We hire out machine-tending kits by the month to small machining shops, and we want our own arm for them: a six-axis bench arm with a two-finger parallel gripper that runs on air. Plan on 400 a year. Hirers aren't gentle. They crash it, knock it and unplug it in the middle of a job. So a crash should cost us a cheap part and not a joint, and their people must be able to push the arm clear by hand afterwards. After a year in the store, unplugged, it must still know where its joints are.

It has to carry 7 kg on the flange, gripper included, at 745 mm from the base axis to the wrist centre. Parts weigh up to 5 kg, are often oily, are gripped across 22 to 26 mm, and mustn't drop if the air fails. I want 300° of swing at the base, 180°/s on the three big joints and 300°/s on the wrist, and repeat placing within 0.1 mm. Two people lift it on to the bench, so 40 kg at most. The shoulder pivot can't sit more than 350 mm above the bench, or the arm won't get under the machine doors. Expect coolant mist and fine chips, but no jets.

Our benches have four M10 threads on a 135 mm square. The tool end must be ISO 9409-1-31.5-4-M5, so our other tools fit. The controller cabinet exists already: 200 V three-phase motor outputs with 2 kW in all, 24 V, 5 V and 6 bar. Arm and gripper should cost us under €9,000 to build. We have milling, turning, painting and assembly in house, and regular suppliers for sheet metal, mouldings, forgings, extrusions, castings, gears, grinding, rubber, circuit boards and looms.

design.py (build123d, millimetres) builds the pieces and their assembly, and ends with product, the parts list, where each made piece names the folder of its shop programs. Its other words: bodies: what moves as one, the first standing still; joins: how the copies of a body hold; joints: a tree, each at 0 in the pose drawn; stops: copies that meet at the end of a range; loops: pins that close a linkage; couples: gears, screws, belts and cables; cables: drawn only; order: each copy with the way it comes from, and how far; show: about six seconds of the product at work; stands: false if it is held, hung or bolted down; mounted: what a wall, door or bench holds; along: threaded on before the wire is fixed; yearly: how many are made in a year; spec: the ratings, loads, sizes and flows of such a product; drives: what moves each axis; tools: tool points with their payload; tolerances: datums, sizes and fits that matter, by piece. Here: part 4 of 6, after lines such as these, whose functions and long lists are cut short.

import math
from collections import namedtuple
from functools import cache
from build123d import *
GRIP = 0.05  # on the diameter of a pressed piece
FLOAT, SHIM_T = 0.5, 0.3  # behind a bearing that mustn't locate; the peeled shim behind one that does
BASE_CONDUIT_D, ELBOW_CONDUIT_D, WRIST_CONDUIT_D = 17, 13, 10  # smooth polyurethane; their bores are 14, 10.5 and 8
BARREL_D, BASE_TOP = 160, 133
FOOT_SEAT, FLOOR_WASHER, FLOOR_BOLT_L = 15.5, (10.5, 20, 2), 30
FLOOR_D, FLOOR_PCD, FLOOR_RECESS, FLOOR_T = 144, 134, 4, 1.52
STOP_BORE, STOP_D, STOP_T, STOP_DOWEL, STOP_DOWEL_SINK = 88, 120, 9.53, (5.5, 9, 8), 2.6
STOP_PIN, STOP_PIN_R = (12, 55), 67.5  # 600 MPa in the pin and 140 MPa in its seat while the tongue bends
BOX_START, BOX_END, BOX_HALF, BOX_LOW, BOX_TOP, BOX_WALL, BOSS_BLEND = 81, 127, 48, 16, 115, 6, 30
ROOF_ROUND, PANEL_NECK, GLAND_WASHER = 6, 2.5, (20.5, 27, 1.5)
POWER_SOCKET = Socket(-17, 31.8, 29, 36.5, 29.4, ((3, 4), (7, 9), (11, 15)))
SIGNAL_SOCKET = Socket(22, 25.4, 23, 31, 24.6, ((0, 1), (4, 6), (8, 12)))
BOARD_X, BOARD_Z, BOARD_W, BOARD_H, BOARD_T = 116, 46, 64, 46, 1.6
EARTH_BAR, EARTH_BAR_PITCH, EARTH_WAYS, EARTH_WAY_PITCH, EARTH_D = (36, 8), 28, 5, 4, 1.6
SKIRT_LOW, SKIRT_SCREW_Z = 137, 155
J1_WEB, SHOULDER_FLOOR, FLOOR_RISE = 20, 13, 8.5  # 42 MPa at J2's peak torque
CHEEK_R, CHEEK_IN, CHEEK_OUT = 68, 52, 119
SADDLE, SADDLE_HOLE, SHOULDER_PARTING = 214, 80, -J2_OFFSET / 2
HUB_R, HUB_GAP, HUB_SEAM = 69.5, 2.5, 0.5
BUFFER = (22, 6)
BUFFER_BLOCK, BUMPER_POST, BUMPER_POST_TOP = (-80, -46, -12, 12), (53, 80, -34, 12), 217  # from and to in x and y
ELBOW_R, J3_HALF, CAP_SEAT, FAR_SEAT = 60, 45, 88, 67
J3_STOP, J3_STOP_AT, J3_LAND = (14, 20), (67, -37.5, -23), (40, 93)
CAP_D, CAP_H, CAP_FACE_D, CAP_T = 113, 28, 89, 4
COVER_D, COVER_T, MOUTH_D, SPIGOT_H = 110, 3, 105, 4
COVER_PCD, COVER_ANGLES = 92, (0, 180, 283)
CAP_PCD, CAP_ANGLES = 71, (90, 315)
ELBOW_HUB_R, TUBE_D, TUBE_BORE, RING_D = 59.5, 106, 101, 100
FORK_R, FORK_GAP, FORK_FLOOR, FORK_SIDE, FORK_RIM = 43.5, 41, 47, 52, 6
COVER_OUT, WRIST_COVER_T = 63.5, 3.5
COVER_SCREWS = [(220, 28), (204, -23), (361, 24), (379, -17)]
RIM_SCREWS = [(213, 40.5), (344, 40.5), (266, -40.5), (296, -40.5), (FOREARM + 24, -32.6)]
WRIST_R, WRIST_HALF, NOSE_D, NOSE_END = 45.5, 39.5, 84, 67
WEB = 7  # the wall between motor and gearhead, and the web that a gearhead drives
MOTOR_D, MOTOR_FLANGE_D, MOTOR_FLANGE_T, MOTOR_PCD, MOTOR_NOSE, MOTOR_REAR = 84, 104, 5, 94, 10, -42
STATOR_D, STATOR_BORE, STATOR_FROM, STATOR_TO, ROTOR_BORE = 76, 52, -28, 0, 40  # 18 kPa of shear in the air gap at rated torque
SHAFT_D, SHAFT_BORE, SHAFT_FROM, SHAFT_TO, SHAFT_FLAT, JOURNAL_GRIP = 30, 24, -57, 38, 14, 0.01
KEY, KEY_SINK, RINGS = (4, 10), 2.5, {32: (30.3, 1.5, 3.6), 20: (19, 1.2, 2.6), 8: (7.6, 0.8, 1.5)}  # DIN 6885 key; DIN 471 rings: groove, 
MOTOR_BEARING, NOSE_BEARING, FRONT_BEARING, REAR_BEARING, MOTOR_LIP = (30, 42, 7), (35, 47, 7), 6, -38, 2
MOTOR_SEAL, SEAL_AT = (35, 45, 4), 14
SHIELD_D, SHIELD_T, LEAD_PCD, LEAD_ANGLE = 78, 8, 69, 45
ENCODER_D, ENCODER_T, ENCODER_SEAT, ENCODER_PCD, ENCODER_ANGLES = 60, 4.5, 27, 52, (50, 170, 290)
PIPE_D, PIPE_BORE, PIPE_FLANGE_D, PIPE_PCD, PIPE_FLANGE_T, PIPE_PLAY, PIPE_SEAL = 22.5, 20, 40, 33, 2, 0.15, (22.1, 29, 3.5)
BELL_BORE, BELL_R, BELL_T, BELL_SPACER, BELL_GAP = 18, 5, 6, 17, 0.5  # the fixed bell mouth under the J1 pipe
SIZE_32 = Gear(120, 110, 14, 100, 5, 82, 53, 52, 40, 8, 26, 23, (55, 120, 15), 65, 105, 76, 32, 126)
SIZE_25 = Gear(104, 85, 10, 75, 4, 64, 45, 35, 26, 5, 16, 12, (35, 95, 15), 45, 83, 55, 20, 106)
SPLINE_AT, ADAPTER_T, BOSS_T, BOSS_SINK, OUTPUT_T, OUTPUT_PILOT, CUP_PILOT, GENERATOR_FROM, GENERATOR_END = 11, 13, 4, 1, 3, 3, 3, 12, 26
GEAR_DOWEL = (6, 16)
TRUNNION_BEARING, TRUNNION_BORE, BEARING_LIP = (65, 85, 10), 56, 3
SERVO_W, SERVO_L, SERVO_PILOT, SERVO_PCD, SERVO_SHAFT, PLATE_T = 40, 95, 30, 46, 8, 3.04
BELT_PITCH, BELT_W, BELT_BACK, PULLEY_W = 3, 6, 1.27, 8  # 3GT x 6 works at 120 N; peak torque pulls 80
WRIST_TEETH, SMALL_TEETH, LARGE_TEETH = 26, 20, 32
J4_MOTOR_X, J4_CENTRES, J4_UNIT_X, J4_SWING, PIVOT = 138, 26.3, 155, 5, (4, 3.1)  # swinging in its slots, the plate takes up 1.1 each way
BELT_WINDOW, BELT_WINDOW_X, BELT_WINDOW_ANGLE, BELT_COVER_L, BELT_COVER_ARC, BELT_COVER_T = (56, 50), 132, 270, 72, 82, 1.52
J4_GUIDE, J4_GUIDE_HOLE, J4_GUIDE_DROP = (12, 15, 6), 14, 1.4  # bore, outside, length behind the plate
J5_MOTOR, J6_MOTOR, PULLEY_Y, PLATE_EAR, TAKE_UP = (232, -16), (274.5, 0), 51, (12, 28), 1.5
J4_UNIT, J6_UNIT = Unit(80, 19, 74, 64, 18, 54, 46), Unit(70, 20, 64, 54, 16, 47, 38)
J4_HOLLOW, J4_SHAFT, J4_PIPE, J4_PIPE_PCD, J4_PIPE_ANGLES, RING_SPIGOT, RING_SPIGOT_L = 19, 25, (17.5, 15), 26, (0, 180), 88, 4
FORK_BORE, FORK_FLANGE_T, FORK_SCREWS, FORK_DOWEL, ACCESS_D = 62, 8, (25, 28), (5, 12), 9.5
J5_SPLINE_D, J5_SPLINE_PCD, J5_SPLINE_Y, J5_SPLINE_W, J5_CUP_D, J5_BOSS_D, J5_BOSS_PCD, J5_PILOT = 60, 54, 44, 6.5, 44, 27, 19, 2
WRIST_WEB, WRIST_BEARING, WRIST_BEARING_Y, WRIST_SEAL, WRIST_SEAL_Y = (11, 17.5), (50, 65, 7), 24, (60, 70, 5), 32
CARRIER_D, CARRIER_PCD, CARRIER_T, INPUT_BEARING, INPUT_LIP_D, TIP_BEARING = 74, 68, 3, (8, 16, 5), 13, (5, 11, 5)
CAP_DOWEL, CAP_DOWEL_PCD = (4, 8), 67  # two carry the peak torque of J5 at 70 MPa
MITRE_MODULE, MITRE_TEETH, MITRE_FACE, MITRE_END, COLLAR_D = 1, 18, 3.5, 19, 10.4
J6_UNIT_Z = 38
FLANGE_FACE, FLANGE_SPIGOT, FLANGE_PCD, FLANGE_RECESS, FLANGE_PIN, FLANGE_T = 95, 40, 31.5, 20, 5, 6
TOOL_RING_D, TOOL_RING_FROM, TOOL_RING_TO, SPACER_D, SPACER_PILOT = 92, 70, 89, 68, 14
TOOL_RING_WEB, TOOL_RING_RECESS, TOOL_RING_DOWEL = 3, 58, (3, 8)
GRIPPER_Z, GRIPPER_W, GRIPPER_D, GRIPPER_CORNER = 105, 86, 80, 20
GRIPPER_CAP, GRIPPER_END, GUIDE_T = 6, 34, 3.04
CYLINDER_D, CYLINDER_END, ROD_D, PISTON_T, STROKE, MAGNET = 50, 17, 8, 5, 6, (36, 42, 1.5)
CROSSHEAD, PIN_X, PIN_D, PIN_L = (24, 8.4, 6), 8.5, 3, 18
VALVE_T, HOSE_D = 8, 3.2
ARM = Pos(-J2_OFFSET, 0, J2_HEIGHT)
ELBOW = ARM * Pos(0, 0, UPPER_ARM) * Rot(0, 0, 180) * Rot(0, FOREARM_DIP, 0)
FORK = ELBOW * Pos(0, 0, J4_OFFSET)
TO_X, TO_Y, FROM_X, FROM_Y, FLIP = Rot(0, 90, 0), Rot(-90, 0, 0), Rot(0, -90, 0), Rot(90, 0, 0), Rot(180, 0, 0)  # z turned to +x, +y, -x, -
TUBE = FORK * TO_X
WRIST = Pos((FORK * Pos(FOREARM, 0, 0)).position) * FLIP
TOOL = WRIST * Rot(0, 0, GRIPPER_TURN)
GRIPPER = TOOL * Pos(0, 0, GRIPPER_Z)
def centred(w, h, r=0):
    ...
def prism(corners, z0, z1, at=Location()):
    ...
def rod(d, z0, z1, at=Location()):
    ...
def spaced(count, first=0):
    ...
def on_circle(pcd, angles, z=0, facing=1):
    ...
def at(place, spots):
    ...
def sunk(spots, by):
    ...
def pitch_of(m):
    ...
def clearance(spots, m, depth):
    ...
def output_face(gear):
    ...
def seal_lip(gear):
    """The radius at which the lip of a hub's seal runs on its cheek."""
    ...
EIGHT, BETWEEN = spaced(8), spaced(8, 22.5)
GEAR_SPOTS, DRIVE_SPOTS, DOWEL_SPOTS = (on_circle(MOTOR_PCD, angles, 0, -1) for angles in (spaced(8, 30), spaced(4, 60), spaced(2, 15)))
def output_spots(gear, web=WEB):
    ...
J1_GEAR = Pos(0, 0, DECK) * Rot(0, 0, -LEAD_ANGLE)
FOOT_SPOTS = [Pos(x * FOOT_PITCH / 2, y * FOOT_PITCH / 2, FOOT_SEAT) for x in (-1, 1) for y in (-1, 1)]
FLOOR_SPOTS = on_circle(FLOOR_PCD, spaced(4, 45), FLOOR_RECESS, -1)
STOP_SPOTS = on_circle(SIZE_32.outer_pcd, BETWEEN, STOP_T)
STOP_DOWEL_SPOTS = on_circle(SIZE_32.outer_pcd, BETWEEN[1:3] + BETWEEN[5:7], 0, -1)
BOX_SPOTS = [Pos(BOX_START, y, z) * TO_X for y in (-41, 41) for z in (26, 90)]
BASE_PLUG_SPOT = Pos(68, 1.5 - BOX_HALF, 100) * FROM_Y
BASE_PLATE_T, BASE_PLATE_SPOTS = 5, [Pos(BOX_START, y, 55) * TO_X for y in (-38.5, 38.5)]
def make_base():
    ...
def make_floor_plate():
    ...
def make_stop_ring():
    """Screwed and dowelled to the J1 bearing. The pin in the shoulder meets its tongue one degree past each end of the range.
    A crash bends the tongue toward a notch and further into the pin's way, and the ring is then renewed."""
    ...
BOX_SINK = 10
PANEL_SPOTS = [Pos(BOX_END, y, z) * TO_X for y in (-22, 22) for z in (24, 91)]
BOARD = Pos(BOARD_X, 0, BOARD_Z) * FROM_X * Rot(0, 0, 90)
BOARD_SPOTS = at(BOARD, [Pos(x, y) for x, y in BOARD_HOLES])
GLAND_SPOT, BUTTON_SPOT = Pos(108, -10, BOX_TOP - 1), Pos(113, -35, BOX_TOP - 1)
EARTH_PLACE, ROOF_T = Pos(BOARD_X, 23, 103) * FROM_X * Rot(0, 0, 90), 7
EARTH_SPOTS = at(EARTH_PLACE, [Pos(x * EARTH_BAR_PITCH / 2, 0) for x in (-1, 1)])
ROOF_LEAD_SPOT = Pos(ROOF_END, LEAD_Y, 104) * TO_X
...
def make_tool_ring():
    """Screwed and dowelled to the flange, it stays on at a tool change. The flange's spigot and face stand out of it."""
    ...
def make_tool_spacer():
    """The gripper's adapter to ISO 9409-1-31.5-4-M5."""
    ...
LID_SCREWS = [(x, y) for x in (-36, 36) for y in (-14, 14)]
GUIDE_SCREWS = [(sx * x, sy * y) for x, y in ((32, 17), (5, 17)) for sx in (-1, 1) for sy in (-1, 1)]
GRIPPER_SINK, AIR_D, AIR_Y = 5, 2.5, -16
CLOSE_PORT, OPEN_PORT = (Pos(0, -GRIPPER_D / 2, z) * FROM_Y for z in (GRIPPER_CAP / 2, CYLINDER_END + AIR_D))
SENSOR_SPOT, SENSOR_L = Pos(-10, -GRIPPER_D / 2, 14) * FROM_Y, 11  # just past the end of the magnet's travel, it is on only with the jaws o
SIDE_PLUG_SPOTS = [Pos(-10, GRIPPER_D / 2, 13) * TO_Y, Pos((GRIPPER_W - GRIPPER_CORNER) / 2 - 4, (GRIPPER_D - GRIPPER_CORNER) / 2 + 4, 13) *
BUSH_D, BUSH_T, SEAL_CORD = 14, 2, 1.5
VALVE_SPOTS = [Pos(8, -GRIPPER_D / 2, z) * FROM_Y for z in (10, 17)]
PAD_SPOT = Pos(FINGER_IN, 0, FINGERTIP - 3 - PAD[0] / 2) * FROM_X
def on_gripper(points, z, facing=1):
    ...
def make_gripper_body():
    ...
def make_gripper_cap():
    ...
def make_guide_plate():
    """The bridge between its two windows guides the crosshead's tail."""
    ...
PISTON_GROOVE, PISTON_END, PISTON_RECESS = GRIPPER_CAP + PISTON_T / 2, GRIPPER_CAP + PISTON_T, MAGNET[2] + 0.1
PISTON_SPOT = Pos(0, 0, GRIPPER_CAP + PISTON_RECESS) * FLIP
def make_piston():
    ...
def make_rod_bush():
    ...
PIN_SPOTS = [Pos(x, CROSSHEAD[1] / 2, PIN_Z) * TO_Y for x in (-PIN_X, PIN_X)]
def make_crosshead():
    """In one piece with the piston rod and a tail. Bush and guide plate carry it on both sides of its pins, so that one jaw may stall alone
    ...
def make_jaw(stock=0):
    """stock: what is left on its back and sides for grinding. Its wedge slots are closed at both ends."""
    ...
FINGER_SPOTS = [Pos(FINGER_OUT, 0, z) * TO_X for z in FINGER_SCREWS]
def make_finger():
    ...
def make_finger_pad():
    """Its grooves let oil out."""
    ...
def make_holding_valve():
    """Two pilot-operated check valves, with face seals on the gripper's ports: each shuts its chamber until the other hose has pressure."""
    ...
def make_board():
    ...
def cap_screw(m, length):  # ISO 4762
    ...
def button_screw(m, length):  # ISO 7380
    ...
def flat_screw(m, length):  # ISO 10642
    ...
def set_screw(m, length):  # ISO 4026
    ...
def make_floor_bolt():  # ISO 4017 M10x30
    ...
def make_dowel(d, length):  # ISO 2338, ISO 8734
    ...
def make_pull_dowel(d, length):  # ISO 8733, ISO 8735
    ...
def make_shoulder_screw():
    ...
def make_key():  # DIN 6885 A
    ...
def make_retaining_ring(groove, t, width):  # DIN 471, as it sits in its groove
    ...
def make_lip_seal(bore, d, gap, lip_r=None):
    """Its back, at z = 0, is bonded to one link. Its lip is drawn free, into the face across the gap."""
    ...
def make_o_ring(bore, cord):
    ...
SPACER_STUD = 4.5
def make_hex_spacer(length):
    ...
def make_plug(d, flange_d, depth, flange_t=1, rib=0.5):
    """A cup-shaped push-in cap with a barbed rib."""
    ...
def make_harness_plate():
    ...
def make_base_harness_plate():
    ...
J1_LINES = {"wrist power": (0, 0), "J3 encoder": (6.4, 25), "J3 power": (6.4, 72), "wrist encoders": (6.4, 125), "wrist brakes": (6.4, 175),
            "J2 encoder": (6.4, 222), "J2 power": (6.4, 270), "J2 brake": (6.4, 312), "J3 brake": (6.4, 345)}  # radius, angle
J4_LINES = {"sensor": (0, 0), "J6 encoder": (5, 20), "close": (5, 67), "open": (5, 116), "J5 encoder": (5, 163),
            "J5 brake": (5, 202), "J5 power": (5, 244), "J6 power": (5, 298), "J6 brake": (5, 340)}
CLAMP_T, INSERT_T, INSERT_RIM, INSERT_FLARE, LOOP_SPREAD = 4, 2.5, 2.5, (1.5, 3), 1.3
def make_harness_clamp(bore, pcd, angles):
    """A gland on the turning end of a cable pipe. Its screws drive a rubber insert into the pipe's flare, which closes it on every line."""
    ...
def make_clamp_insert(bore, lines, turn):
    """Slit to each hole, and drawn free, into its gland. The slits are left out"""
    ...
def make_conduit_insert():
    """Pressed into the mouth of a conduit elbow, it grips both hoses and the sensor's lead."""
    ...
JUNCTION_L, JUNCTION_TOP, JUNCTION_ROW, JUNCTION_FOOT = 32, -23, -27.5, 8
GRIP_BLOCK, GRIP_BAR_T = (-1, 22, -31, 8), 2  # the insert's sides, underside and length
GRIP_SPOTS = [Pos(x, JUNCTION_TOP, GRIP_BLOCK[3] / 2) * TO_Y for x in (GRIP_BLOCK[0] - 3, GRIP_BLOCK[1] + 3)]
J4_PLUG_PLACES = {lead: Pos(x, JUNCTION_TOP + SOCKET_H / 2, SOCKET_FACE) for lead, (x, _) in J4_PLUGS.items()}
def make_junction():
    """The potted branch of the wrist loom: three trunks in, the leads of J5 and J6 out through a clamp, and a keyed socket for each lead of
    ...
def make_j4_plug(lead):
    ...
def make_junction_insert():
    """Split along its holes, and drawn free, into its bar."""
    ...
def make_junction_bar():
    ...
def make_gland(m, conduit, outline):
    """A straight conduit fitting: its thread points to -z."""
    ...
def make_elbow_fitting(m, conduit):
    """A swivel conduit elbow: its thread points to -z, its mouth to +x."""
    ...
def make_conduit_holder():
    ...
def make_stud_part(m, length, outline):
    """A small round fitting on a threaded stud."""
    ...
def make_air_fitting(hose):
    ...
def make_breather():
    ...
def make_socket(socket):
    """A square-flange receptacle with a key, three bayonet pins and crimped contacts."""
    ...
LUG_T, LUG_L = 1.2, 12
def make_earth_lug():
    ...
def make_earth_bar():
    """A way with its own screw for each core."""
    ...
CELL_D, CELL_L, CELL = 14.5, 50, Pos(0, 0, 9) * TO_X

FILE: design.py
def make_battery_holder():
    with BuildPart() as part:
        add(prism(centred(72, 8, 3), 0, 2))
        add(prism(centred(56, 16.5, 2), 0, 12))
        add(rod(CELL_D, -CELL_L / 2, CELL_L / 2, CELL), mode=Mode.SUBTRACT)
        clearance(at(BATTERY_PLACE.inverse() * Pos(-2, 0, 0), BATTERY_SPOTS), 3, 2)
    return part.part


def make_battery():
    with BuildPart() as part:
        add(rod(CELL_D, -CELL_L / 2, CELL_L / 2, CELL))
    return part.part


# ================================================================ where the copies stand
BENCH = Pos(0, 0, FLOOR_BOLT_L - FLOOR_WASHER[2] - FOOT_SEAT)  # the foot lies on a bench; the tips of the bolts in it are at z = 0
J3_GEAR = ARM * J3_NEAR
GEARS, GEAR_SIZES = [J1_GEAR, J2_GEAR, J3_GEAR], [SIZE_32, SIZE_32, SIZE_25]
STOP_RING = Pos(0, 0, PLATE_Z - OUTPUT_T) * Rot(0, 0, 90)
OUTPUTS = [J1_GEAR, J2_GEAR, ELBOW * J3_OUTPUT]
MOTORS = [gear * Pos(0, 0, -WEB) for gear in GEARS]
FAR_WALLS = [J2_FAR, ARM * J3_FAR]
TRUNNIONS = [wall * Pos(0, 0, -WEB) for wall in FAR_WALLS]
COVERS = [J2_GEAR * Pos(0, 0, CHEEK_IN - CHEEK_OUT) * FLIP, J2_FAR * Pos(0, 0, CHEEK_IN - CHEEK_OUT) * FLIP, FAR_WALLS[1] * Pos(0, 0, J3_HALF - FAR_SEAT) * FLIP]
CAP = J3_GEAR * Pos(0, 0, J3_HALF - CAP_SEAT) * FLIP
SPACER_SPOTS = on_circle(COVER_PCD, COVER_ANGLES, -MOTOR_FLANGE_T, -1)
LONG_SPACER, FAR_SPACER = (mouth - wall - WEB - MOTOR_FLANGE_T for mouth, wall in ((CHEEK_OUT, CHEEK_IN), (FAR_SEAT, J3_HALF)))
CAP_SPACER, PLATE_SPACER = CAP_SEAT + CAP_H - CAP_T - J3_HALF - WEB + MOTOR_REAR, J4_UNIT_X - J4_MOTOR_X - PLATE_T
J4_DRIVE, J6_DRIVE = TUBE * Pos(0, 0, J4_UNIT_X), WRIST * Pos(0, 0, J6_UNIT_Z)
J5_SIDE, J6_SIDE = FORK * NEAR_SIDE, FORK * FAR_SIDE
SERVOS = [TUBE * J4_SERVO, *at(FORK, WRIST_SERVOS)]
PULLEYS = [*(servo * Pos(0, 0, PULLEY_OUT) for servo in SERVOS), J5_SIDE * Pos(0, 0, PULLEY_Y), WRIST * FROM_Y * Pos(0, 0, PULLEY_Y)]
MITRES = [WRIST * FROM_Y, WRIST * Rot(0, 0, 180 / MITRE_TEETH)]
JAWS = [GRIPPER, GRIPPER * Rot(0, 0, 180)]
ELBOW_FITTINGS = [ARM * BACK_FITTING_SPOT * Rot(0, 0, 180), ELBOW * LOOP_SPOT * Rot(0, 0, 265)]
SHOULDER_FITTING, HOLDER, BOX_GLAND = CONDUIT_SPOT, TOOL * HOLDER_SPOT[0] * Rot(0, 0, 90), GLAND_SPOT * Pos(0, 0, GLAND_WASHER[2])
JUNCTION, J4_PLATE = ELBOW * HOUSING_FACE, TUBE * Pos(0, 0, J4_MOTOR_X)
J1_CLAMP, J4_CLAMP = J1_GEAR * Pos(0, 0, J1_PIPE_TOP), TUBE * Pos(0, 0, J4_OUTPUT + RING_WEB + PIPE_FLANGE_T)
LUGS = [*(motor * MOTOR_EARTH_SPOT for motor in MOTORS), JUNCTION * ELBOW_EARTH_SPOT, FORK * FORK_EARTH_SPOT]  # one on each link that carries a motor


def belt_place(pulley, wheel):
    return Plane(pulley.position, wheel.position - pulley.position, Plane(pulley).z_dir).location


def span(pulley, wheel):
    return (wheel.position - pulley.position).length


J4_WHEEL = TUBE * Pos(0, 0, J4_MOTOR_X + PULLEY_OUT)

if __name__ == "__main__":
    motor_housing, end_shield, motor_shaft, stator, brake, brake_disc, encoder = (
        make_motor_housing(), make_end_shield(), make_motor_shaft(SIZE_32), make_stator(), make_brake(), make_brake_disc(), make_encoder())
    rotor = make_ring(ROTOR_BORE, STATOR_BORE - 1, STATOR_FROM, STATOR_TO)
    encoder_ring = make_ring(ENCODER_SEAT, 42, BRAKE_END - ENCODER_T, BRAKE_END - 0.5)
    motor_seal, wrist_seal = (make_ring(bore, d, 0, t) for bore, d, t in (MOTOR_SEAL, WRIST_SEAL))
    motor_inner, nose_inner, trunnion_inner, wrist_inner, input_inner, tip_inner = map(make_inner_ring, BEARINGS := (MOTOR_BEARING, NOSE_BEARING, TRUNNION_BEARING, WRIST_BEARING, INPUT_BEARING, TIP_BEARING))
    motor_outer, nose_outer, trunnion_outer, wrist_outer, input_outer, tip_outer = map(make_outer_ring, BEARINGS)
    adapter, gear_housing, output_hub, spline, flexspline, generator, roller_inner, roller_outer = (
        {gear: make(gear) for gear in (SIZE_32, SIZE_25)} for make in (make_adapter, make_gear_housing, make_output_hub, make_circular_spline, make_flexspline,
                                                                       make_wave_generator, make_roller_inner_ring, make_roller_outer_ring))
    cup_shim, output_shim, motor_shim = make_cup_shim(SIZE_32), make_output_shim(SIZE_32), make_ring(SHAFT_D + 0.1, SHAFT_D + 3.4, 0, SHIM_T)
    spline_shim, key, generator_ring, gear_dowel = make_spline_shim(SIZE_32), make_key(), make_retaining_ring(*RINGS[SIZE_32.generator_bore]), make_pull_dowel(*GEAR_DOWEL)
    trunnion, cheek_cover, cover_seal = make_trunnion(), make_cheek_cover(), make_o_ring(MOUTH_D - 2.4, SEAL_CORD)
    shoulder_seal, elbow_seal = (make_lip_seal(gear.outside + 1, 2 * r - 3, HUB_GAP, seal_lip(gear)) for gear, r in ((SIZE_32, CHEEK_R + 1), (SIZE_25, ELBOW_HUB_R)))
    servo_case, servo_rotor, pulley = make_servo_case(), make_servo_rotor(), make_pulley(WRIST_TEETH, SERVO_SHAFT + 0.02)
    motor_plate, mitre_gear, jaw, finger, elbow_fitting = make_wrist_motor_plate(), make_mitre_gear(), make_jaw(), make_finger(), make_elbow_fitting(16, ELBOW_CONDUIT_D)
    seam_dowel, cap_dowel, wedge_pin, air_fitting = make_dowel(5, 12), make_dowel(*CAP_DOWEL), make_dowel(PIN_D, PIN_L), make_air_fitting(HOSE_D)
    stop_dowel, earth_lug = make_ring(*STOP_DOWEL[:2], 0, STOP_DOWEL[2], 0.3), make_earth_lug()
    gland = make_gland(16, ELBOW_CONDUIT_D, [(10, 0), (10, 3), (8.5, 3), (8.5, 12), (9.5, 12), (9.5, 16)])
    floor_bolt, floor_washer = make_floor_bolt(), make_ring(*FLOOR_WASHER[:2], 0, FLOOR_WASHER[2])
    buffer, access_cap = make_stud_part(6, 8, [(BUFFER[0] / 2, 0), (BUFFER[0] / 2, BUFFER[1], 1)]), make_plug(ACCESS_D, ACCESS_D - 0.1, 4.5, 1, 0.3)

    servo_plug, finger_pad, air_inlet, gripper_dowel = make_servo_plug(), make_finger_pad(), make_air_fitting(4), make_dowel(*GRIPPER_DOWEL)
    mitre_shim = make_ring(SERVO_SHAFT + 0.1, COLLAR_D, -SHIM_T, 0)
    trunnion_bearings = [wall * Pos(0, 0, HUB_GAP) for wall in FAR_WALLS]
    wrist_bearings = [side * Pos(0, 0, WRIST_BEARING_Y) for side in (J5_SIDE, J6_SIDE)]
    input_bearings = [J5_SIDE * Pos(0, 0, J5_SPLINE_Y), J6_SIDE * Pos(0, 0, INPUT_BEARING_Y), J6_SIDE * Pos(0, 0, MITRE_END)]
    tip_bearing = J5_SIDE * Pos(0, 0, WRIST_WEB[1] - TIP_BEARING[2])
    cover_spots = [FORK * spot for side in (1, -1) for spot in beside(side, COVER_SCREWS, COVER_OUT - COVER_SINK)]

    assembly = Compound(children=[
        Location() * make_base(),  # Base-1
        *[spot * floor_washer for spot in FOOT_SPOTS],  # Floor washer
        *[spot * floor_bolt for spot in sunk(FOOT_SPOTS, -FLOOR_WASHER[2])],  # Floor bolt
        Pos(0, 0, FLOOR_RECESS - FLOOR_T) * make_floor_plate(),  # Floor plate-1
        *[spot * button_screw(3, 6) for spot in sunk(FLOOR_SPOTS, -FLOOR_T)],  # Floor plate screw
        BASE_PLUG_SPOT * button_screw(4, 5),  # Base plug-1
        Location() * make_base_harness_plate(),  # Base harness plate-1
        *[spot * button_screw(3, 10) for spot in sunk(BASE_PLATE_SPOTS, -BASE_PLATE_T)],  # Harness plate screw
        STOP_RING * make_stop_ring(),  # Stop ring-1
        *[STOP_RING * spot * flat_screw(5, 35) for spot in STOP_SPOTS],  # Stop ring screw
        *[STOP_RING * spot * stop_dowel for spot in sunk(STOP_DOWEL_SPOTS, STOP_DOWEL_SINK)],  # Stop ring dowel
        Pos(STOP_PIN_R, 0, BUMPER_POST_TOP - STOP_PIN[1]) * make_dowel(*STOP_PIN),  # Stop pin-1
        Pos(0, 0, BASE_TOP) * make_lip_seal(BARREL_D - 16, BARREL_D - 2, SKIRT_LOW - BASE_TOP),  # Base seal-1
        Location() * make_connector_box(),  # Connector box-1
        *[spot * cap_screw(4, 45) for spot in sunk(BOX_SPOTS, BOX_START - BOX_END + BOX_SINK)],  # Box screw
        BOARD * make_board(),  # Brake board-1
        *[spot * cap_screw(3, 8) for spot in sunk(BOARD_SPOTS, -BOARD_T)],  # Board screw
        GLAND_SPOT * make_ring(*GLAND_WASHER[:2], 0, GLAND_WASHER[2]),  # Gland washer-1
        BOX_GLAND * make_gland(20, BASE_CONDUIT_D, [(13, 0), (13, 15), (15, 15), (15, 23)]),  # Box gland-1
        BUTTON_SPOT * make_stud_part(8, 12, [(4.5, 0), (4.5, 14), (3.5, 15)]),  # Release button-1
        EARTH_PLACE * make_earth_bar(),  # Earth bar-1
        *[spot * cap_screw(4, 16) for spot in sunk(EARTH_SPOTS, -EARTH_BAR[1])],  # Earth bar screw
        *[place * earth_lug for place in LUGS],  # Earth lug
        *[place * cap_screw(4, 6) for place in sunk(LUGS, -LUG_T)],  # Earth screw
        Location() * make_connector_housing(),  # Connector housing-1
        *[spot * cap_screw(4, 16) for spot in sunk(PANEL_SPOTS, -10)],  # Housing screw
        SOCKETS[POWER_SOCKET] * make_socket(POWER_SOCKET),  # Robot socket-1
        SOCKETS[SIGNAL_SOCKET] * make_socket(SIGNAL_SOCKET),  # Signal socket-1
        *[spot * air_inlet for spot in AIR_INLETS],  # Air inlet
        *[spot * button_screw(3, 6) for spot in sunk(SOCKET_SPOTS, -2)],  # Socket screw
        BATTERY_PLACE * make_battery(),  # Battery-1
        BATTERY_PLACE * make_battery_holder(),  # Battery holder-1
        *[spot * button_screw(3, 6) for spot in sunk(BATTERY_SPOTS, -2)],  # Battery screw
        *[spot * button_screw(3, 6) for spot in [*sunk([ROOF_LEAD_SPOT], 0.5), *PANEL_LEAD_SPOTS]],  # Earth terminal
        *[spot * button_screw(2.5, 4) for spot in PANEL_SIDE_SPOTS],  # Housing side screw
        BREATHER_SPOT * make_breather(),  # Breather-1

        *[motor * motor_housing for motor in MOTORS],  # Motor housing
        *[motor * stator for motor in MOTORS],  # Stator
        *[motor * motor_shaft for motor in MOTORS[:2]],  # Motor shaft
        MOTORS[2] * make_motor_shaft(SIZE_25),  # Elbow motor shaft-1
        *[motor * rotor for motor in MOTORS],  # Rotor
        *[motor * Pos(0, 0, FRONT_BEARING) * nose_inner for motor in MOTORS],  # Front bearing inner
        *[motor * Pos(0, 0, FRONT_BEARING) * nose_outer for motor in MOTORS],  # Front bearing outer
        *[motor * Pos(0, 0, REAR_BEARING) * motor_inner for motor in MOTORS],  # Motor bearing inner
        *[motor * Pos(0, 0, REAR_BEARING) * motor_outer for motor in MOTORS],  # Motor bearing outer
        *[motor * Pos(0, 0, SHIM_AT) * motor_shim for motor in MOTORS],  # Motor shim
        *[motor * Pos(0, 0, SEAL_AT) * motor_seal for motor in MOTORS],  # Motor seal
        *[motor * end_shield for motor in MOTORS],  # End shield
        *[motor * spot * flat_screw(3, 8) for motor in MOTORS for spot in SHIELD_SPOTS],  # Shield screw
        *[motor * brake for motor in MOTORS],  # Brake
        *[motor * brake_disc for motor in MOTORS],  # Brake disc
        *[motor * encoder for motor in MOTORS],  # Encoder
        *[motor * encoder_ring for motor in MOTORS],  # Encoder ring
        *[motor * spot * cap_screw(3, 14) for motor in MOTORS for spot in sunk(BRAKE_SPOTS, BRAKE_SINK)],  # Brake screw
        *[motor * spot * button_screw(2.5, 8) for motor in MOTORS for spot in ENCODER_SPOTS],  # Encoder screw
        *[motor * spot * cap_screw(5, 20) for motor in MOTORS for spot in sunk(DRIVE_SPOTS, -MOTOR_FLANGE_T)],  # Motor screw
        *[motor * spot * cap_screw(5, 16) for motor in MOTORS for spot in GEAR_SPOTS],  # Gearhead screw
        *[motor * spot * FLIP * gear_dowel for motor in MOTORS for spot in DOWEL_SPOTS],  # Gearhead dowel
        *[motor * key_spot(gear) * key for motor, gear in zip(MOTORS, GEAR_SIZES)],  # Generator key
        *[gear * Pos(0, 0, GENERATOR_END) * generator_ring for gear in GEARS[:2]],  # Generator ring
        J3_GEAR * Pos(0, 0, GENERATOR_END) * make_retaining_ring(*RINGS[SIZE_25.generator_bore]),  # Small generator ring-1
        MOTORS[1] * Pos(0, 0, SHAFT_FROM) * FLIP * make_plug(SHAFT_BORE, SHAFT_BORE + 2, 4, 0.8),  # Shaft cap-1

        *[gear * adapter[SIZE_32] for gear in GEARS[:2]],  # Large adapter
        *[gear * gear_housing[SIZE_32] for gear in GEARS[:2]],  # Large gear housing
        *[gear * output_hub[SIZE_32] for gear in GEARS[:2]],  # Large output hub
        *[gear * cup_shim for gear in GEARS[:2]],  # Large cup shim
        *[gear * output_shim for gear in GEARS[:2]],  # Large output shim
        *[gear * spline_shim for gear in GEARS[:2]],  # Large spline shim
        *[gear * spline[SIZE_32] for gear in GEARS[:2]],  # Large circular spline
        *[gear * flexspline[SIZE_32] for gear in GEARS[:2]],  # Large flexspline
        *[gear * generator[SIZE_32] for gear in GEARS[:2]],  # Large wave generator
        *[gear * roller_inner[SIZE_32] for gear in GEARS[:2]],  # Large main bearing inner
        *[gear * roller_outer[SIZE_32] for gear in GEARS[:2]],  # Large main bearing outer
        *[gear * spot * cap_screw(5, 30) for gear in GEARS[:2] for spot in sunk(spline_spots(SIZE_32), head_sink(SIZE_32))],  # Large spline screw
        *[J2_GEAR * spot * cap_screw(5, 20) for spot in sunk(bearing_spots(SIZE_32), head_sink(SIZE_32))],  # Large bearing screw
        *[gear * spot * cap_screw(8, 20) for gear in GEARS[:2] for spot in cup_spots(SIZE_32)],  # Large cup screw
        *[J1_GEAR * spot * cap_screw(5, 35) for spot in output_spots(SIZE_32, J1_WEB)],  # Shoulder screw
        *[J2_GEAR * spot * cap_screw(5, 20) for spot in output_spots(SIZE_32)],  # Large output screw
        J3_GEAR * adapter[SIZE_25],  # Small adapter-1
        J3_GEAR * gear_housing[SIZE_25],  # Small gear housing-1
        OUTPUTS[2] * output_hub[SIZE_25],  # Small output hub-1
        OUTPUTS[2] * make_cup_shim(SIZE_25),  # Small cup shim-1
        OUTPUTS[2] * make_output_shim(SIZE_25),  # Small output shim-1
        J3_GEAR * make_spline_shim(SIZE_25),  # Small spline shim-1
        J3_GEAR * spline[SIZE_25],  # Small circular spline-1
        OUTPUTS[2] * flexspline[SIZE_25],  # Small flexspline-1
        J3_GEAR * generator[SIZE_25],  # Small wave generator-1
        OUTPUTS[2] * roller_inner[SIZE_25],  # Small main bearing inner-1
        J3_GEAR * roller_outer[SIZE_25],  # Small main bearing outer-1
        *[J3_GEAR * spot * cap_screw(4, 20) for spot in sunk(spline_spots(SIZE_25), head_sink(SIZE_25))],  # Small spline screw
        *[J3_GEAR * spot * cap_screw(4, 20) for spot in sunk(bearing_spots(SIZE_25), head_sink(SIZE_25))],  # Small bearing screw
        *[OUTPUTS[2] * spot * cap_screw(5, 16) for spot in cup_spots(SIZE_25)],  # Small cup screw
        *[OUTPUTS[2] * spot * cap_screw(4, 20) for spot in output_spots(SIZE_25)],  # Small output screw
        J1_GEAR * make_base_pipe(),  # Base pipe-1
        J1_CLAMP * make_harness_clamp(PIPE_BORE, PIPE_PCD, PIPE_ANGLES),  # J1 harness clamp-1
        J1_CLAMP * make_clamp_insert(PIPE_BORE, J1_LINES, LEAD_ANGLE),  # J1 clamp insert-1
        MOTORS[0] * make_bell_mouth(),  # Bell mouth-1
        *[MOTORS[0] * spot * make_hex_spacer(BELL_SPACER) for spot in sunk(BELL_SPOTS, BELL_T + BELL_SPACER)],  # Bell mouth spacer
        *[MOTORS[0] * spot * button_screw(3, 10) for spot in BELL_SPOTS],  # Bell mouth screw
        *[J1_GEAR * spot * button_screw(3, 12) for spot in sunk(J1_PIPE_SPOTS, -CLAMP_T)],  # Base pipe screw
        J1_GEAR * Pos(0, 0, SHAFT_TO - WEB - 0.5) * make_ring(*PIPE_SEAL[:2], 0, PIPE_SEAL[2]),  # Pipe seal-1
        J2_GEAR * Pos(0, 0, output_face(SIZE_32) + OUTPUT_PILOT) * make_plug(SIZE_32.bore, SIZE_32.bore + 2, 5),  # Large hub cap-1
        J3_GEAR * Pos(0, 0, output_face(SIZE_25) + OUTPUT_PILOT) * make_plug(SIZE_25.bore, SIZE_25.bore + 2, 5),  # Small hub cap-1

        Location() * make_shoulder(),  # Shoulder-1
        SKIRT_SPOT * button_screw(4, 4),  # Skirt plug-1
        Pos(0, 0, SADDLE + 0.6) * make_plug(SADDLE_HOLE, SADDLE_HOLE + 4, 6, 1.5, 0.7),  # Saddle cap-1
        SHOULDER_FITTING * make_elbow_fitting(20, BASE_CONDUIT_D),  # Shoulder fitting-1
        *[spot * buffer for spot in (SADDLE_BUFFER_SPOT, ARM * ELBOW_BUFFER_SPOT)],  # Stop buffer
        *[place * trunnion for place in TRUNNIONS],  # Trunnion
        *[place * spot * cap_screw(5, 12) for place in TRUNNIONS for spot in on_circle(MOTOR_PCD, TRUNNION_ANGLES, -MOTOR_FLANGE_T, -1)],  # Trunnion screw
        *[place * trunnion_inner for place in trunnion_bearings],  # Trunnion bearing inner
        *[place * trunnion_outer for place in trunnion_bearings],  # Trunnion bearing outer
        *[place * Pos(0, 0, HUB_GAP) * FLIP * shoulder_seal for place in (J2_GEAR, J2_FAR)],  # Shoulder seal
        *[place * Pos(0, 0, HUB_GAP) * FLIP * elbow_seal for place in (J3_GEAR, FAR_WALLS[1])],  # Elbow seal
        *[place * spot * make_hex_spacer(LONG_SPACER) for place in (MOTORS[1], TRUNNIONS[0]) for spot in SPACER_SPOTS],  # Cheek spacer
        *[TRUNNIONS[1] * spot * make_hex_spacer(FAR_SPACER) for spot in SPACER_SPOTS],  # Elbow spacer
        *[MOTORS[2] * spot * make_hex_spacer(CAP_SPACER) for spot in on_circle(CAP_PCD, CAP_ANGLES, MOTOR_REAR, -1)],  # Cap spacer
        *[place * cheek_cover for place in COVERS],  # Cheek cover
        CAP * make_elbow_cap(),  # Elbow cap-1
        *[place * Pos(0, 0, -SPIGOT_H / 2) * cover_seal for place in [*COVERS, CAP]],  # Cover seal
        *[place * spot * flat_screw(3, 8) for place in COVERS for spot in on_circle(COVER_PCD, [-a for a in COVER_ANGLES], COVER_T)],  # Cover screw
        *[CAP * spot * flat_screw(3, 8) for spot in on_circle(CAP_PCD, [-a for a in CAP_ANGLES], CAP_PANEL)],  # Cap screw

        ARM * make_upper_arm(),  # Upper arm-1
        ARM * HATCH_PLACE * make_hatch(),  # Hatch-1
        *[ARM * HATCH_PLACE * spot * flat_screw(2.5, 8) for spot in HATCH_SPOTS],  # Hatch screw
        ARM * SEAM_BUTTON_SPOT * button_screw(6, 8),  # Arm plug-1
        *[ARM * spot * set_screw(4, 4) for spot in sunk([*ARM_PLUG_SPOTS, FORK_PLUG_SPOT], PLUG_SINK)],  # Casting plug
        ARM * BUMPER_SPOT * make_stud_part(5, 8, [(7, 0), (7, 4), (5, 7.5), (2, 9)]),  # Bumper-1
        ARM * make_harness_plate(),  # Harness plate-1
        ARM * make_elbow_fork(),  # Elbow fork-1
        *[ARM * spot * Pos(0, 0, -6) * seam_dowel for spot in SEAM_DOWELS],  # Seam dowel
        *[ARM * spot * cap_screw(6, 25) for spot in sunk(SEAM_SPOTS, -SEAM_GRIP)],  # Seam screw
        *[place * elbow_fitting for place in ELBOW_FITTINGS],  # Conduit elbow
        ELBOW_FITTINGS[1] * make_conduit_insert(),  # Conduit insert-1
        *[place * gland for place in (ARM * SIDE_FITTING_SPOT, ELBOW * ENTRY_SPOT)],  # Conduit gland

        ELBOW * make_elbow_housing(),  # Elbow housing-1
        ELBOW * CREST_SPOT * button_screw(6, 8),  # Elbow plug-1
        ELBOW * J3_STOP_SPOT * make_stud_part(5, 8, [(J3_STOP[0] / 2, 0), (J3_STOP[0] / 2, J3_STOP[1], 1)]),  # Elbow stop-1
        JUNCTION * make_junction(),  # Wrist junction-1
        *[JUNCTION * spot * cap_screw(3, 14) for spot in sunk(JUNCTION_SPOTS, -JUNCTION_FOOT)],  # Junction screw
        JUNCTION * make_junction_insert(),  # Junction insert-1
        JUNCTION * make_junction_bar(),  # Junction bar-1
        *[JUNCTION * spot * cap_screw(3, 8) for spot in sunk(GRIP_SPOTS, -GRIP_BAR_T)],  # Junction bar screw
        JUNCTION * J4_PLUG_PLACES["power"] * make_j4_plug("power"),  # J4 power plug-1
        JUNCTION * J4_PLUG_PLACES["brake"] * make_j4_plug("brake"),  # J4 brake plug-1
        JUNCTION * J4_PLUG_PLACES["encoder"] * make_j4_plug("encoder"),  # J4 encoder plug-1
        TUBE * make_forearm_tube(),  # Forearm tube-1
        *[TUBE * spot * cap_screw(5, 90) for spot in sunk(TIE_SPOTS, TIE_SINK)],  # Tie screw
        TUBE * TUBE_PLUG_SPOT[0] * button_screw(4, 5),  # Tube plug-1
        TUBE * make_belt_cover(),  # Belt cover-1
        *[TUBE * spot * button_screw(3, 4) for spot in sunk(BELT_COVER_SPOTS, -BELT_COVER_T)],  # Belt cover screw
        J4_DRIVE * make_unit_housing(J4_UNIT, J4_SHAFT, BETWEEN),  # J4 reducer housing-1
        J4_DRIVE * make_unit_output(J4_UNIT, J4_SHAFT),  # J4 reducer output-1
        J4_DRIVE * make_unit_input(J4_UNIT, J4_SHAFT, J4_HOLLOW, J4_MOTOR_X + PULLEY_OUT - J4_UNIT_X),  # J4 reducer input-1
        *[J4_DRIVE * spot * cap_screw(3, 25) for spot in on_circle(J4_UNIT.pcd, BETWEEN, 0, -1)],  # J4 reducer screw
        J4_WHEEL * make_pulley(LARGE_TEETH, J4_SHAFT - GRIP),  # Large pulley-1
        *[J4_DRIVE * spot * FLIP * make_hex_spacer(PLATE_SPACER) for spot in PLATE_SPOTS],  # Plate spacer
        J4_PLATE * make_forearm_motor_plate(),  # Forearm motor plate-1
        J4_PLATE * PLATE_SPOTS[0] * Pos(0, 0, PLATE_T - PIVOT[1]) * FLIP * make_shoulder_screw(),  # Pivot screw-1
        *[J4_PLATE * spot * FLIP * cap_screw(3, 8) for spot in PLATE_SPOTS[1:]],  # Forearm plate screw
        J4_PLATE * Pos(J4_GUIDE_DROP, 0) * make_forearm_guide(),  # Forearm guide-1
        *[SERVOS[0] * spot * button_screw(3, 8) for spot in sunk(SERVO_SPOTS, -PLATE_T)],  # Forearm servo screw
        *[servo * servo_case for servo in SERVOS],  # Servo case
        *[servo * servo_rotor for servo in SERVOS],  # Servo rotor
        PULLEYS[0] * make_pulley(SMALL_TEETH, SERVO_SHAFT + 0.02),  # Small pulley-1
        *[place * pulley for place in PULLEYS[1:]],  # Pulley
        *[place * Pos(SERVO_SHAFT / 2 + 3.5, 0, PULLEY_W / 2) * TO_X * set_screw(3, 4) for place in PULLEYS],  # Pulley set screw

        belt_place(PULLEYS[0], J4_WHEEL) * make_belt(J4_CENTRES, SMALL_TEETH, LARGE_TEETH),  # J4 belt-1
        belt_place(PULLEYS[1], PULLEYS[3]) * make_belt(span(PULLEYS[1], PULLEYS[3]), WRIST_TEETH, WRIST_TEETH),  # J5 belt-1
        belt_place(PULLEYS[2], PULLEYS[4]) * make_belt(span(PULLEYS[2], PULLEYS[4]), WRIST_TEETH, WRIST_TEETH),  # J6 belt-1
        TUBE * make_forearm_ring(),  # Forearm ring-1
        *[TUBE * spot * cap_screw(3, 12) for spot in RING_SPOTS],  # Ring screw
        TUBE * make_forearm_pipe(),  # Forearm pipe-1
        J4_CLAMP * make_harness_clamp(J4_PIPE[1], J4_PIPE_PCD, J4_PIPE_ANGLES),  # J4 harness clamp-1
        J4_CLAMP * make_clamp_insert(J4_PIPE[1], J4_LINES, 90),  # J4 clamp insert-1
        *[TUBE * spot * button_screw(3, 10) for spot in sunk(J4_PIPE_SPOTS, -CLAMP_T)],  # Forearm pipe screw

        FORK * make_wrist_fork(),  # Wrist fork-1
        *[FORK * spot * cap_screw(5, 20) for spot in sunk(FORK_SPOTS, -FORK_FLANGE_T)],  # Fork screw
        FORK * FORK_DOWEL_SPOT * Pos(0, 0, -FORK_DOWEL[1] / 2) * seam_dowel,  # Fork dowel-1
        *[FORK * spot * access_cap for spot in ACCESS_SPOTS],  # Access cap
        *[FORK * spot * button_screw(4, 4) for spot in FORK_TOP_SPOTS],  # Fork plug
        *[FORK * place * servo_plug for place in SERVO_PLUGS],  # Servo plug
        *[FORK * place * PLUG_EAR * Pos(0, 0, PLUG_EAR_T) * button_screw(3, 8) for place in SERVO_PLUGS],  # Servo plug screw
        FORK * HOSE_SPOT * make_gland(12, WRIST_CONDUIT_D, [(7.5, 0), (7.5, 3), (6.5, 3), (6.5, 10), (7, 10), (7, 13)]),  # Hose gland-1
        *[servo * motor_plate for servo in SERVOS[1:]],  # Wrist motor plate
        *[servo * spot * flat_screw(3, 8) for servo in SERVOS[1:] for spot in sunk(SERVO_SPOTS, -PLATE_T)],  # Wrist servo screw
        *[FORK * spot * button_screw(4, 8) for side, motor in ((1, J5_MOTOR), (-1, J6_MOTOR)) for spot in beside(side, plate_screws(motor), FORK_FLOOR + PLATE_T)],  # Wrist plate screw
        J5_SIDE * make_wrist_cap(),  # Wrist cap-1
        *[J5_SIDE * spot * cap_dowel for spot in sunk(CAP_DOWEL_SPOTS, CAP_DOWEL[1])],  # Wrist cap dowel
        J5_SIDE * make_wrist_sleeve(),  # Wrist sleeve-1
        J5_SIDE * make_wrist_spline(),  # J5 circular spline-1
        WRIST * TO_Y * make_wrist_flexspline(),  # J5 flexspline-1
        WRIST * TO_Y * make_friction_shim(11.5, J5_BOSS_D - 0.2, WRIST_WEB[1], J5_BOSS_PCD, spaced(6), 5),  # J5 cup shim-1
        J5_SIDE * make_wrist_generator(),  # J5 wave generator-1
        J5_SIDE * make_wrist_shaft(),  # Wrist shaft-1
        J5_SIDE * Pos(0, 0, J5_GENERATOR[0] - RINGS[SERVO_SHAFT][1]) * make_retaining_ring(*RINGS[SERVO_SHAFT]),  # J5 generator ring-1
        J5_SIDE * Pos(0, 0, WRIST_WEB[1]) * make_ring(TIP_BEARING[0] + 0.1, TIP_BEARING[0] + 1.8, 0, SHIM_T),  # Tip shim-1
        J5_SIDE * sunk(J5_GENERATOR_SPOT, 0.5)[0] * set_screw(3, 4),  # J5 set screw-1
        *[J5_SIDE * spot * cap_screw(3, 14) for spot in sunk(J5_SPLINE_SPOTS, 3)],  # J5 spline screw
        *[WRIST * TO_Y * spot * cap_screw(5, 10) for spot in J5_CUP_SPOTS],  # J5 cup screw
        *[side * spot * button_screw(3, 8) for side in (J5_SIDE, J6_SIDE) for spot in CARRIER_SPOTS],  # Carrier screw
        J6_SIDE * make_mitre_carrier(),  # Mitre carrier-1
        J6_SIDE * Pos(0, 0, BEARING_END) * make_ring(WRIST_BEARING[0] + 0.1, WRIST_BEARING[0] + 4, 0, SHIM_T),  # Wrist shim-1
        MITRES[0] * make_mitre_shaft(),  # Mitre shaft-1
        *[place * mitre_gear for place in MITRES],  # Mitre gear
        *[place * Pos(0, 0, MITRE_END) * mitre_shim for place in MITRES],  # Mitre shim
        *[place * MITRE_SCREW[0] * set_screw(3, 4) for place in MITRES],  # Mitre set screw
        *[place * input_inner for place in input_bearings],  # Input bearing inner
        *[place * input_outer for place in input_bearings],  # Input bearing outer
        tip_bearing * tip_inner,  # Tip bearing inner-1
        tip_bearing * tip_outer,  # Tip bearing outer-1
        *[place * wrist_inner for place in wrist_bearings],  # Wrist bearing inner
        *[place * wrist_outer for place in wrist_bearings],  # Wrist bearing outer
        *[side * Pos(0, 0, WRIST_SEAL_Y) * wrist_seal for side in (J5_SIDE, J6_SIDE)],  # Wrist seal
        FORK * make_wrist_cover(),  # Near wrist cover-1
        FORK * make_far_wrist_cover(),  # Far wrist cover-1
        *[spot * button_screw(4, 20) for spot in cover_spots[::4]],  # Long wrist cover screw
        *[spot * button_screw(4, 16) for k, spot in enumerate(cover_spots) if k % 4],  # Wrist cover screw
        *[FORK * spot * cap_screw(2.5, 8) for side in (1, -1) for spot in beside(side, RIM_SCREWS, RIM_SEAT)],  # Rim screw

        WRIST * make_wrist_body(),  # Wrist body-1
        *[WRIST * spot * set_screw(3, 6) for spot in sunk(NOSE_SPOTS, 1)],  # Nose set screw
        J6_DRIVE * make_unit_housing(J6_UNIT, SERVO_SHAFT, J6_ANGLES),  # J6 reducer housing-1
        TOOL * Pos(0, 0, J6_UNIT_Z) * make_unit_output(J6_UNIT, SERVO_SHAFT),  # J6 reducer output-1
        MITRES[1] * Pos(0, 0, J6_UNIT_Z) * make_unit_input(J6_UNIT, SERVO_SHAFT, 0, MITRE_SHAFT_END - J6_UNIT_Z),  # J6 reducer input-1
        *[J6_DRIVE * spot * cap_screw(3, 25) for spot in on_circle(J6_UNIT.pcd, J6_ANGLES, J6_UNIT.flange_l)],  # J6 reducer screw
        WRIST * Pos(0, 0, NOSE_END) * make_lip_seal(J6_UNIT.flange_d + 1, NOSE_D - 1, TOOL_RING_FROM - NOSE_END),  # Nose seal-1
        TOOL * make_tool_flange(),  # Tool flange-1
        *[TOOL * spot * cap_screw(3, 16) for spot in FLANGE_SPOTS],  # Flange screw
        TOOL * on_circle(FLANGE_PCD, ISO_PIN, FLANGE_FACE - 5)[0] * make_dowel(FLANGE_DOWEL_D, FLANGE_DOWEL_L),  # Flange dowel-1
        TOOL * make_tool_ring(),  # Tool ring-1
        TOOL * sunk(RING_DOWEL_SPOT, TOOL_RING_DOWEL[1])[0] * make_dowel(*TOOL_RING_DOWEL),  # Tool ring dowel-1
        HOLDER * make_conduit_holder(),  # Conduit holder-1
        TOOL * make_tool_spacer(),  # Tool spacer-1
        *[TOOL * spot * cap_screw(5, 12) for spot in on_circle(FLANGE_PCD, ISO_ANGLES, GRIPPER_Z - SPACER_SINK)],  # Spacer screw

        GRIPPER * make_gripper_body(),  # Gripper body-1
        GRIPPER * make_gripper_cap(),  # Gripper cap-1
        *[GRIPPER * spot * cap_screw(4, 12) for spot in on_gripper(LID_SCREWS, 0, -1)],  # Gripper cap screw
        *[GRIPPER * spot * gripper_dowel for spot in on_gripper(GRIPPER_DOWELS, (GRIPPER_CAP - GRIPPER_DOWEL[1]) / 2)],  # Gripper dowel
        *[GRIPPER * spot * cap_screw(4, 35) for spot in on_gripper(GRIPPER_SCREWS, GRIPPER_END - GRIPPER_SINK)],  # Gripper screw
        GRIPPER * Pos(0, 0, GRIPPER_CAP + 0.575) * make_o_ring(CYLINDER_D + 0.4, SEAL_CORD),  # Cylinder seal-1
        GRIPPER * make_piston(),  # Piston-1
        GRIPPER * Pos(0, 0, PISTON_GROOVE) * make_o_ring(CYLINDER_D - 2.7, SEAL_CORD),  # Piston seal-1
        GRIPPER * Pos(0, 0, GRIPPER_CAP + PISTON_RECESS - MAGNET[2]) * make_ring(*MAGNET[:2], 0, MAGNET[2]),  # Piston magnet-1
        GRIPPER * make_rod_bush(),  # Rod bush-1
        GRIPPER * Pos(0, 0, CYLINDER_END + BUSH_T + 0.95) * make_o_ring(ROD_D - 0.3, SEAL_CORD),  # Rod seal-1
        GRIPPER * make_crosshead(),  # Crosshead-1
        GRIPPER * PISTON_SPOT * flat_screw(4, 10),  # Piston screw-1
        *[GRIPPER * spot * Pos(0, 0, -(CROSSHEAD[1] + PIN_L) / 2) * wedge_pin for spot in PIN_SPOTS[::-1]],  # Wedge pin
        *[place * jaw for place in JAWS],  # Jaw
        GRIPPER * make_guide_plate(),  # Guide plate-1
        *[GRIPPER * spot * flat_screw(3, 8) for spot in on_gripper(GUIDE_SCREWS, GRIPPER_END + GUIDE_T)],  # Guide screw
        *[place * finger for place in JAWS],  # Finger
        *[place * spot * cap_screw(3, 10) for place in JAWS for spot in sunk(FINGER_SPOTS, 3)],  # Finger screw
        *[place * PAD_SPOT * finger_pad for place in JAWS],  # Finger pad
        GRIPPER * make_holding_valve(),  # Holding valve-1
        *[GRIPPER * spot * cap_screw(3, 14) for spot in sunk(VALVE_SPOTS, -VALVE_T)],  # Valve screw
        *[spot * air_fitting for spot in at(GRIPPER, sunk([CLOSE_PORT, OPEN_PORT], -VALVE_T)) + AIR_OUTLETS],  # Air fitting
        GRIPPER * SENSOR_SPOT * make_stud_part(5, SENSOR_L, [(3.2, 0), (3.2, 6)]),  # Jaw sensor-1
        *[GRIPPER * spot * button_screw(3, 6) for spot in sunk(SIDE_PLUG_SPOTS, 1.8)],  # Gripper plug
    ]).locate(BENCH)


# ================================================================ the product
def in_piece(place, *local):
    return [round(v, 3) for v in (place * Pos(*local or (0, 0, 0))).position]


def xyz(place, *local):
    return in_piece(BENCH * place, *local)


def way(place, *local):
    return [round(v, 5) for v in ((place * Pos(*local or (0, 0, 1))).position - place.position).normalized()]


def back(place):
    return way(place, 0, 0, -1)


def made(name, material, finish):
    return {name: {"folder": name.lower().replace(" ", "_"), "material": material, "finish": finish}}


def bought(names, text, **more):
    return {name: {"bought": text, **more} for name in names.split(", ")}


def unit(text, finish, material, **parts):
    """A bought unit's parts, each with its grams and perhaps its threads."""
    return {name.replace("_", " "): {"bought": text, "finish": finish, "material": material, "grams": part[0], **({"threads": part[1]} if part[1:] else {})} for name, part in parts.items()}


def female(spots, m, depth):
    return [{"male": False, "d": m, "pitch": pitch_of(m), "from": in_piece(spot), "to": in_piece(spot, 0, 0, -depth)} for spot in spots]


def male(m, length):
    return [{"male": True, "d": m, "pitch": pitch_of(m), "from": [0, 0, 0], "to": [0, 0, -length]}]


def spacer(name, length):
    return bought(name, f"hex spacer M3 x {length:.0f}, male-female", material="brass", finish="nickel", threads=male(3, SPACER_STUD) + female([Pos(0, 0, length)], 3, 6.5))


ORANGE, BAR = "#f28514 paint", "aluminium 6061-T6"
CAST = "aluminium A356"  # the foundry heat-treats the castings to T6 before they are machined
RUBBER = dict(material="rubber NBR", finish="black rubber")
URETHANE = dict(material="rubber, polyurethane 95 Shore A", finish="#f28514 rubber")
LIP_SEAL = "greased axial lip seal"
SHIM, FRICTION_SHIM = dict(material="steel", finish="steel"), "diamond-coated friction shim"
ORANGE_CAP = dict(material="TPE", finish="#f28514 plastic")
CLIP = dict(material="spring steel", finish="blackened steel", flexible=True)
NYLON, PLUG = dict(material="PA6", finish="black plastic"), dict(material="PBT-GF30", finish="black plastic")
PIECES = {}
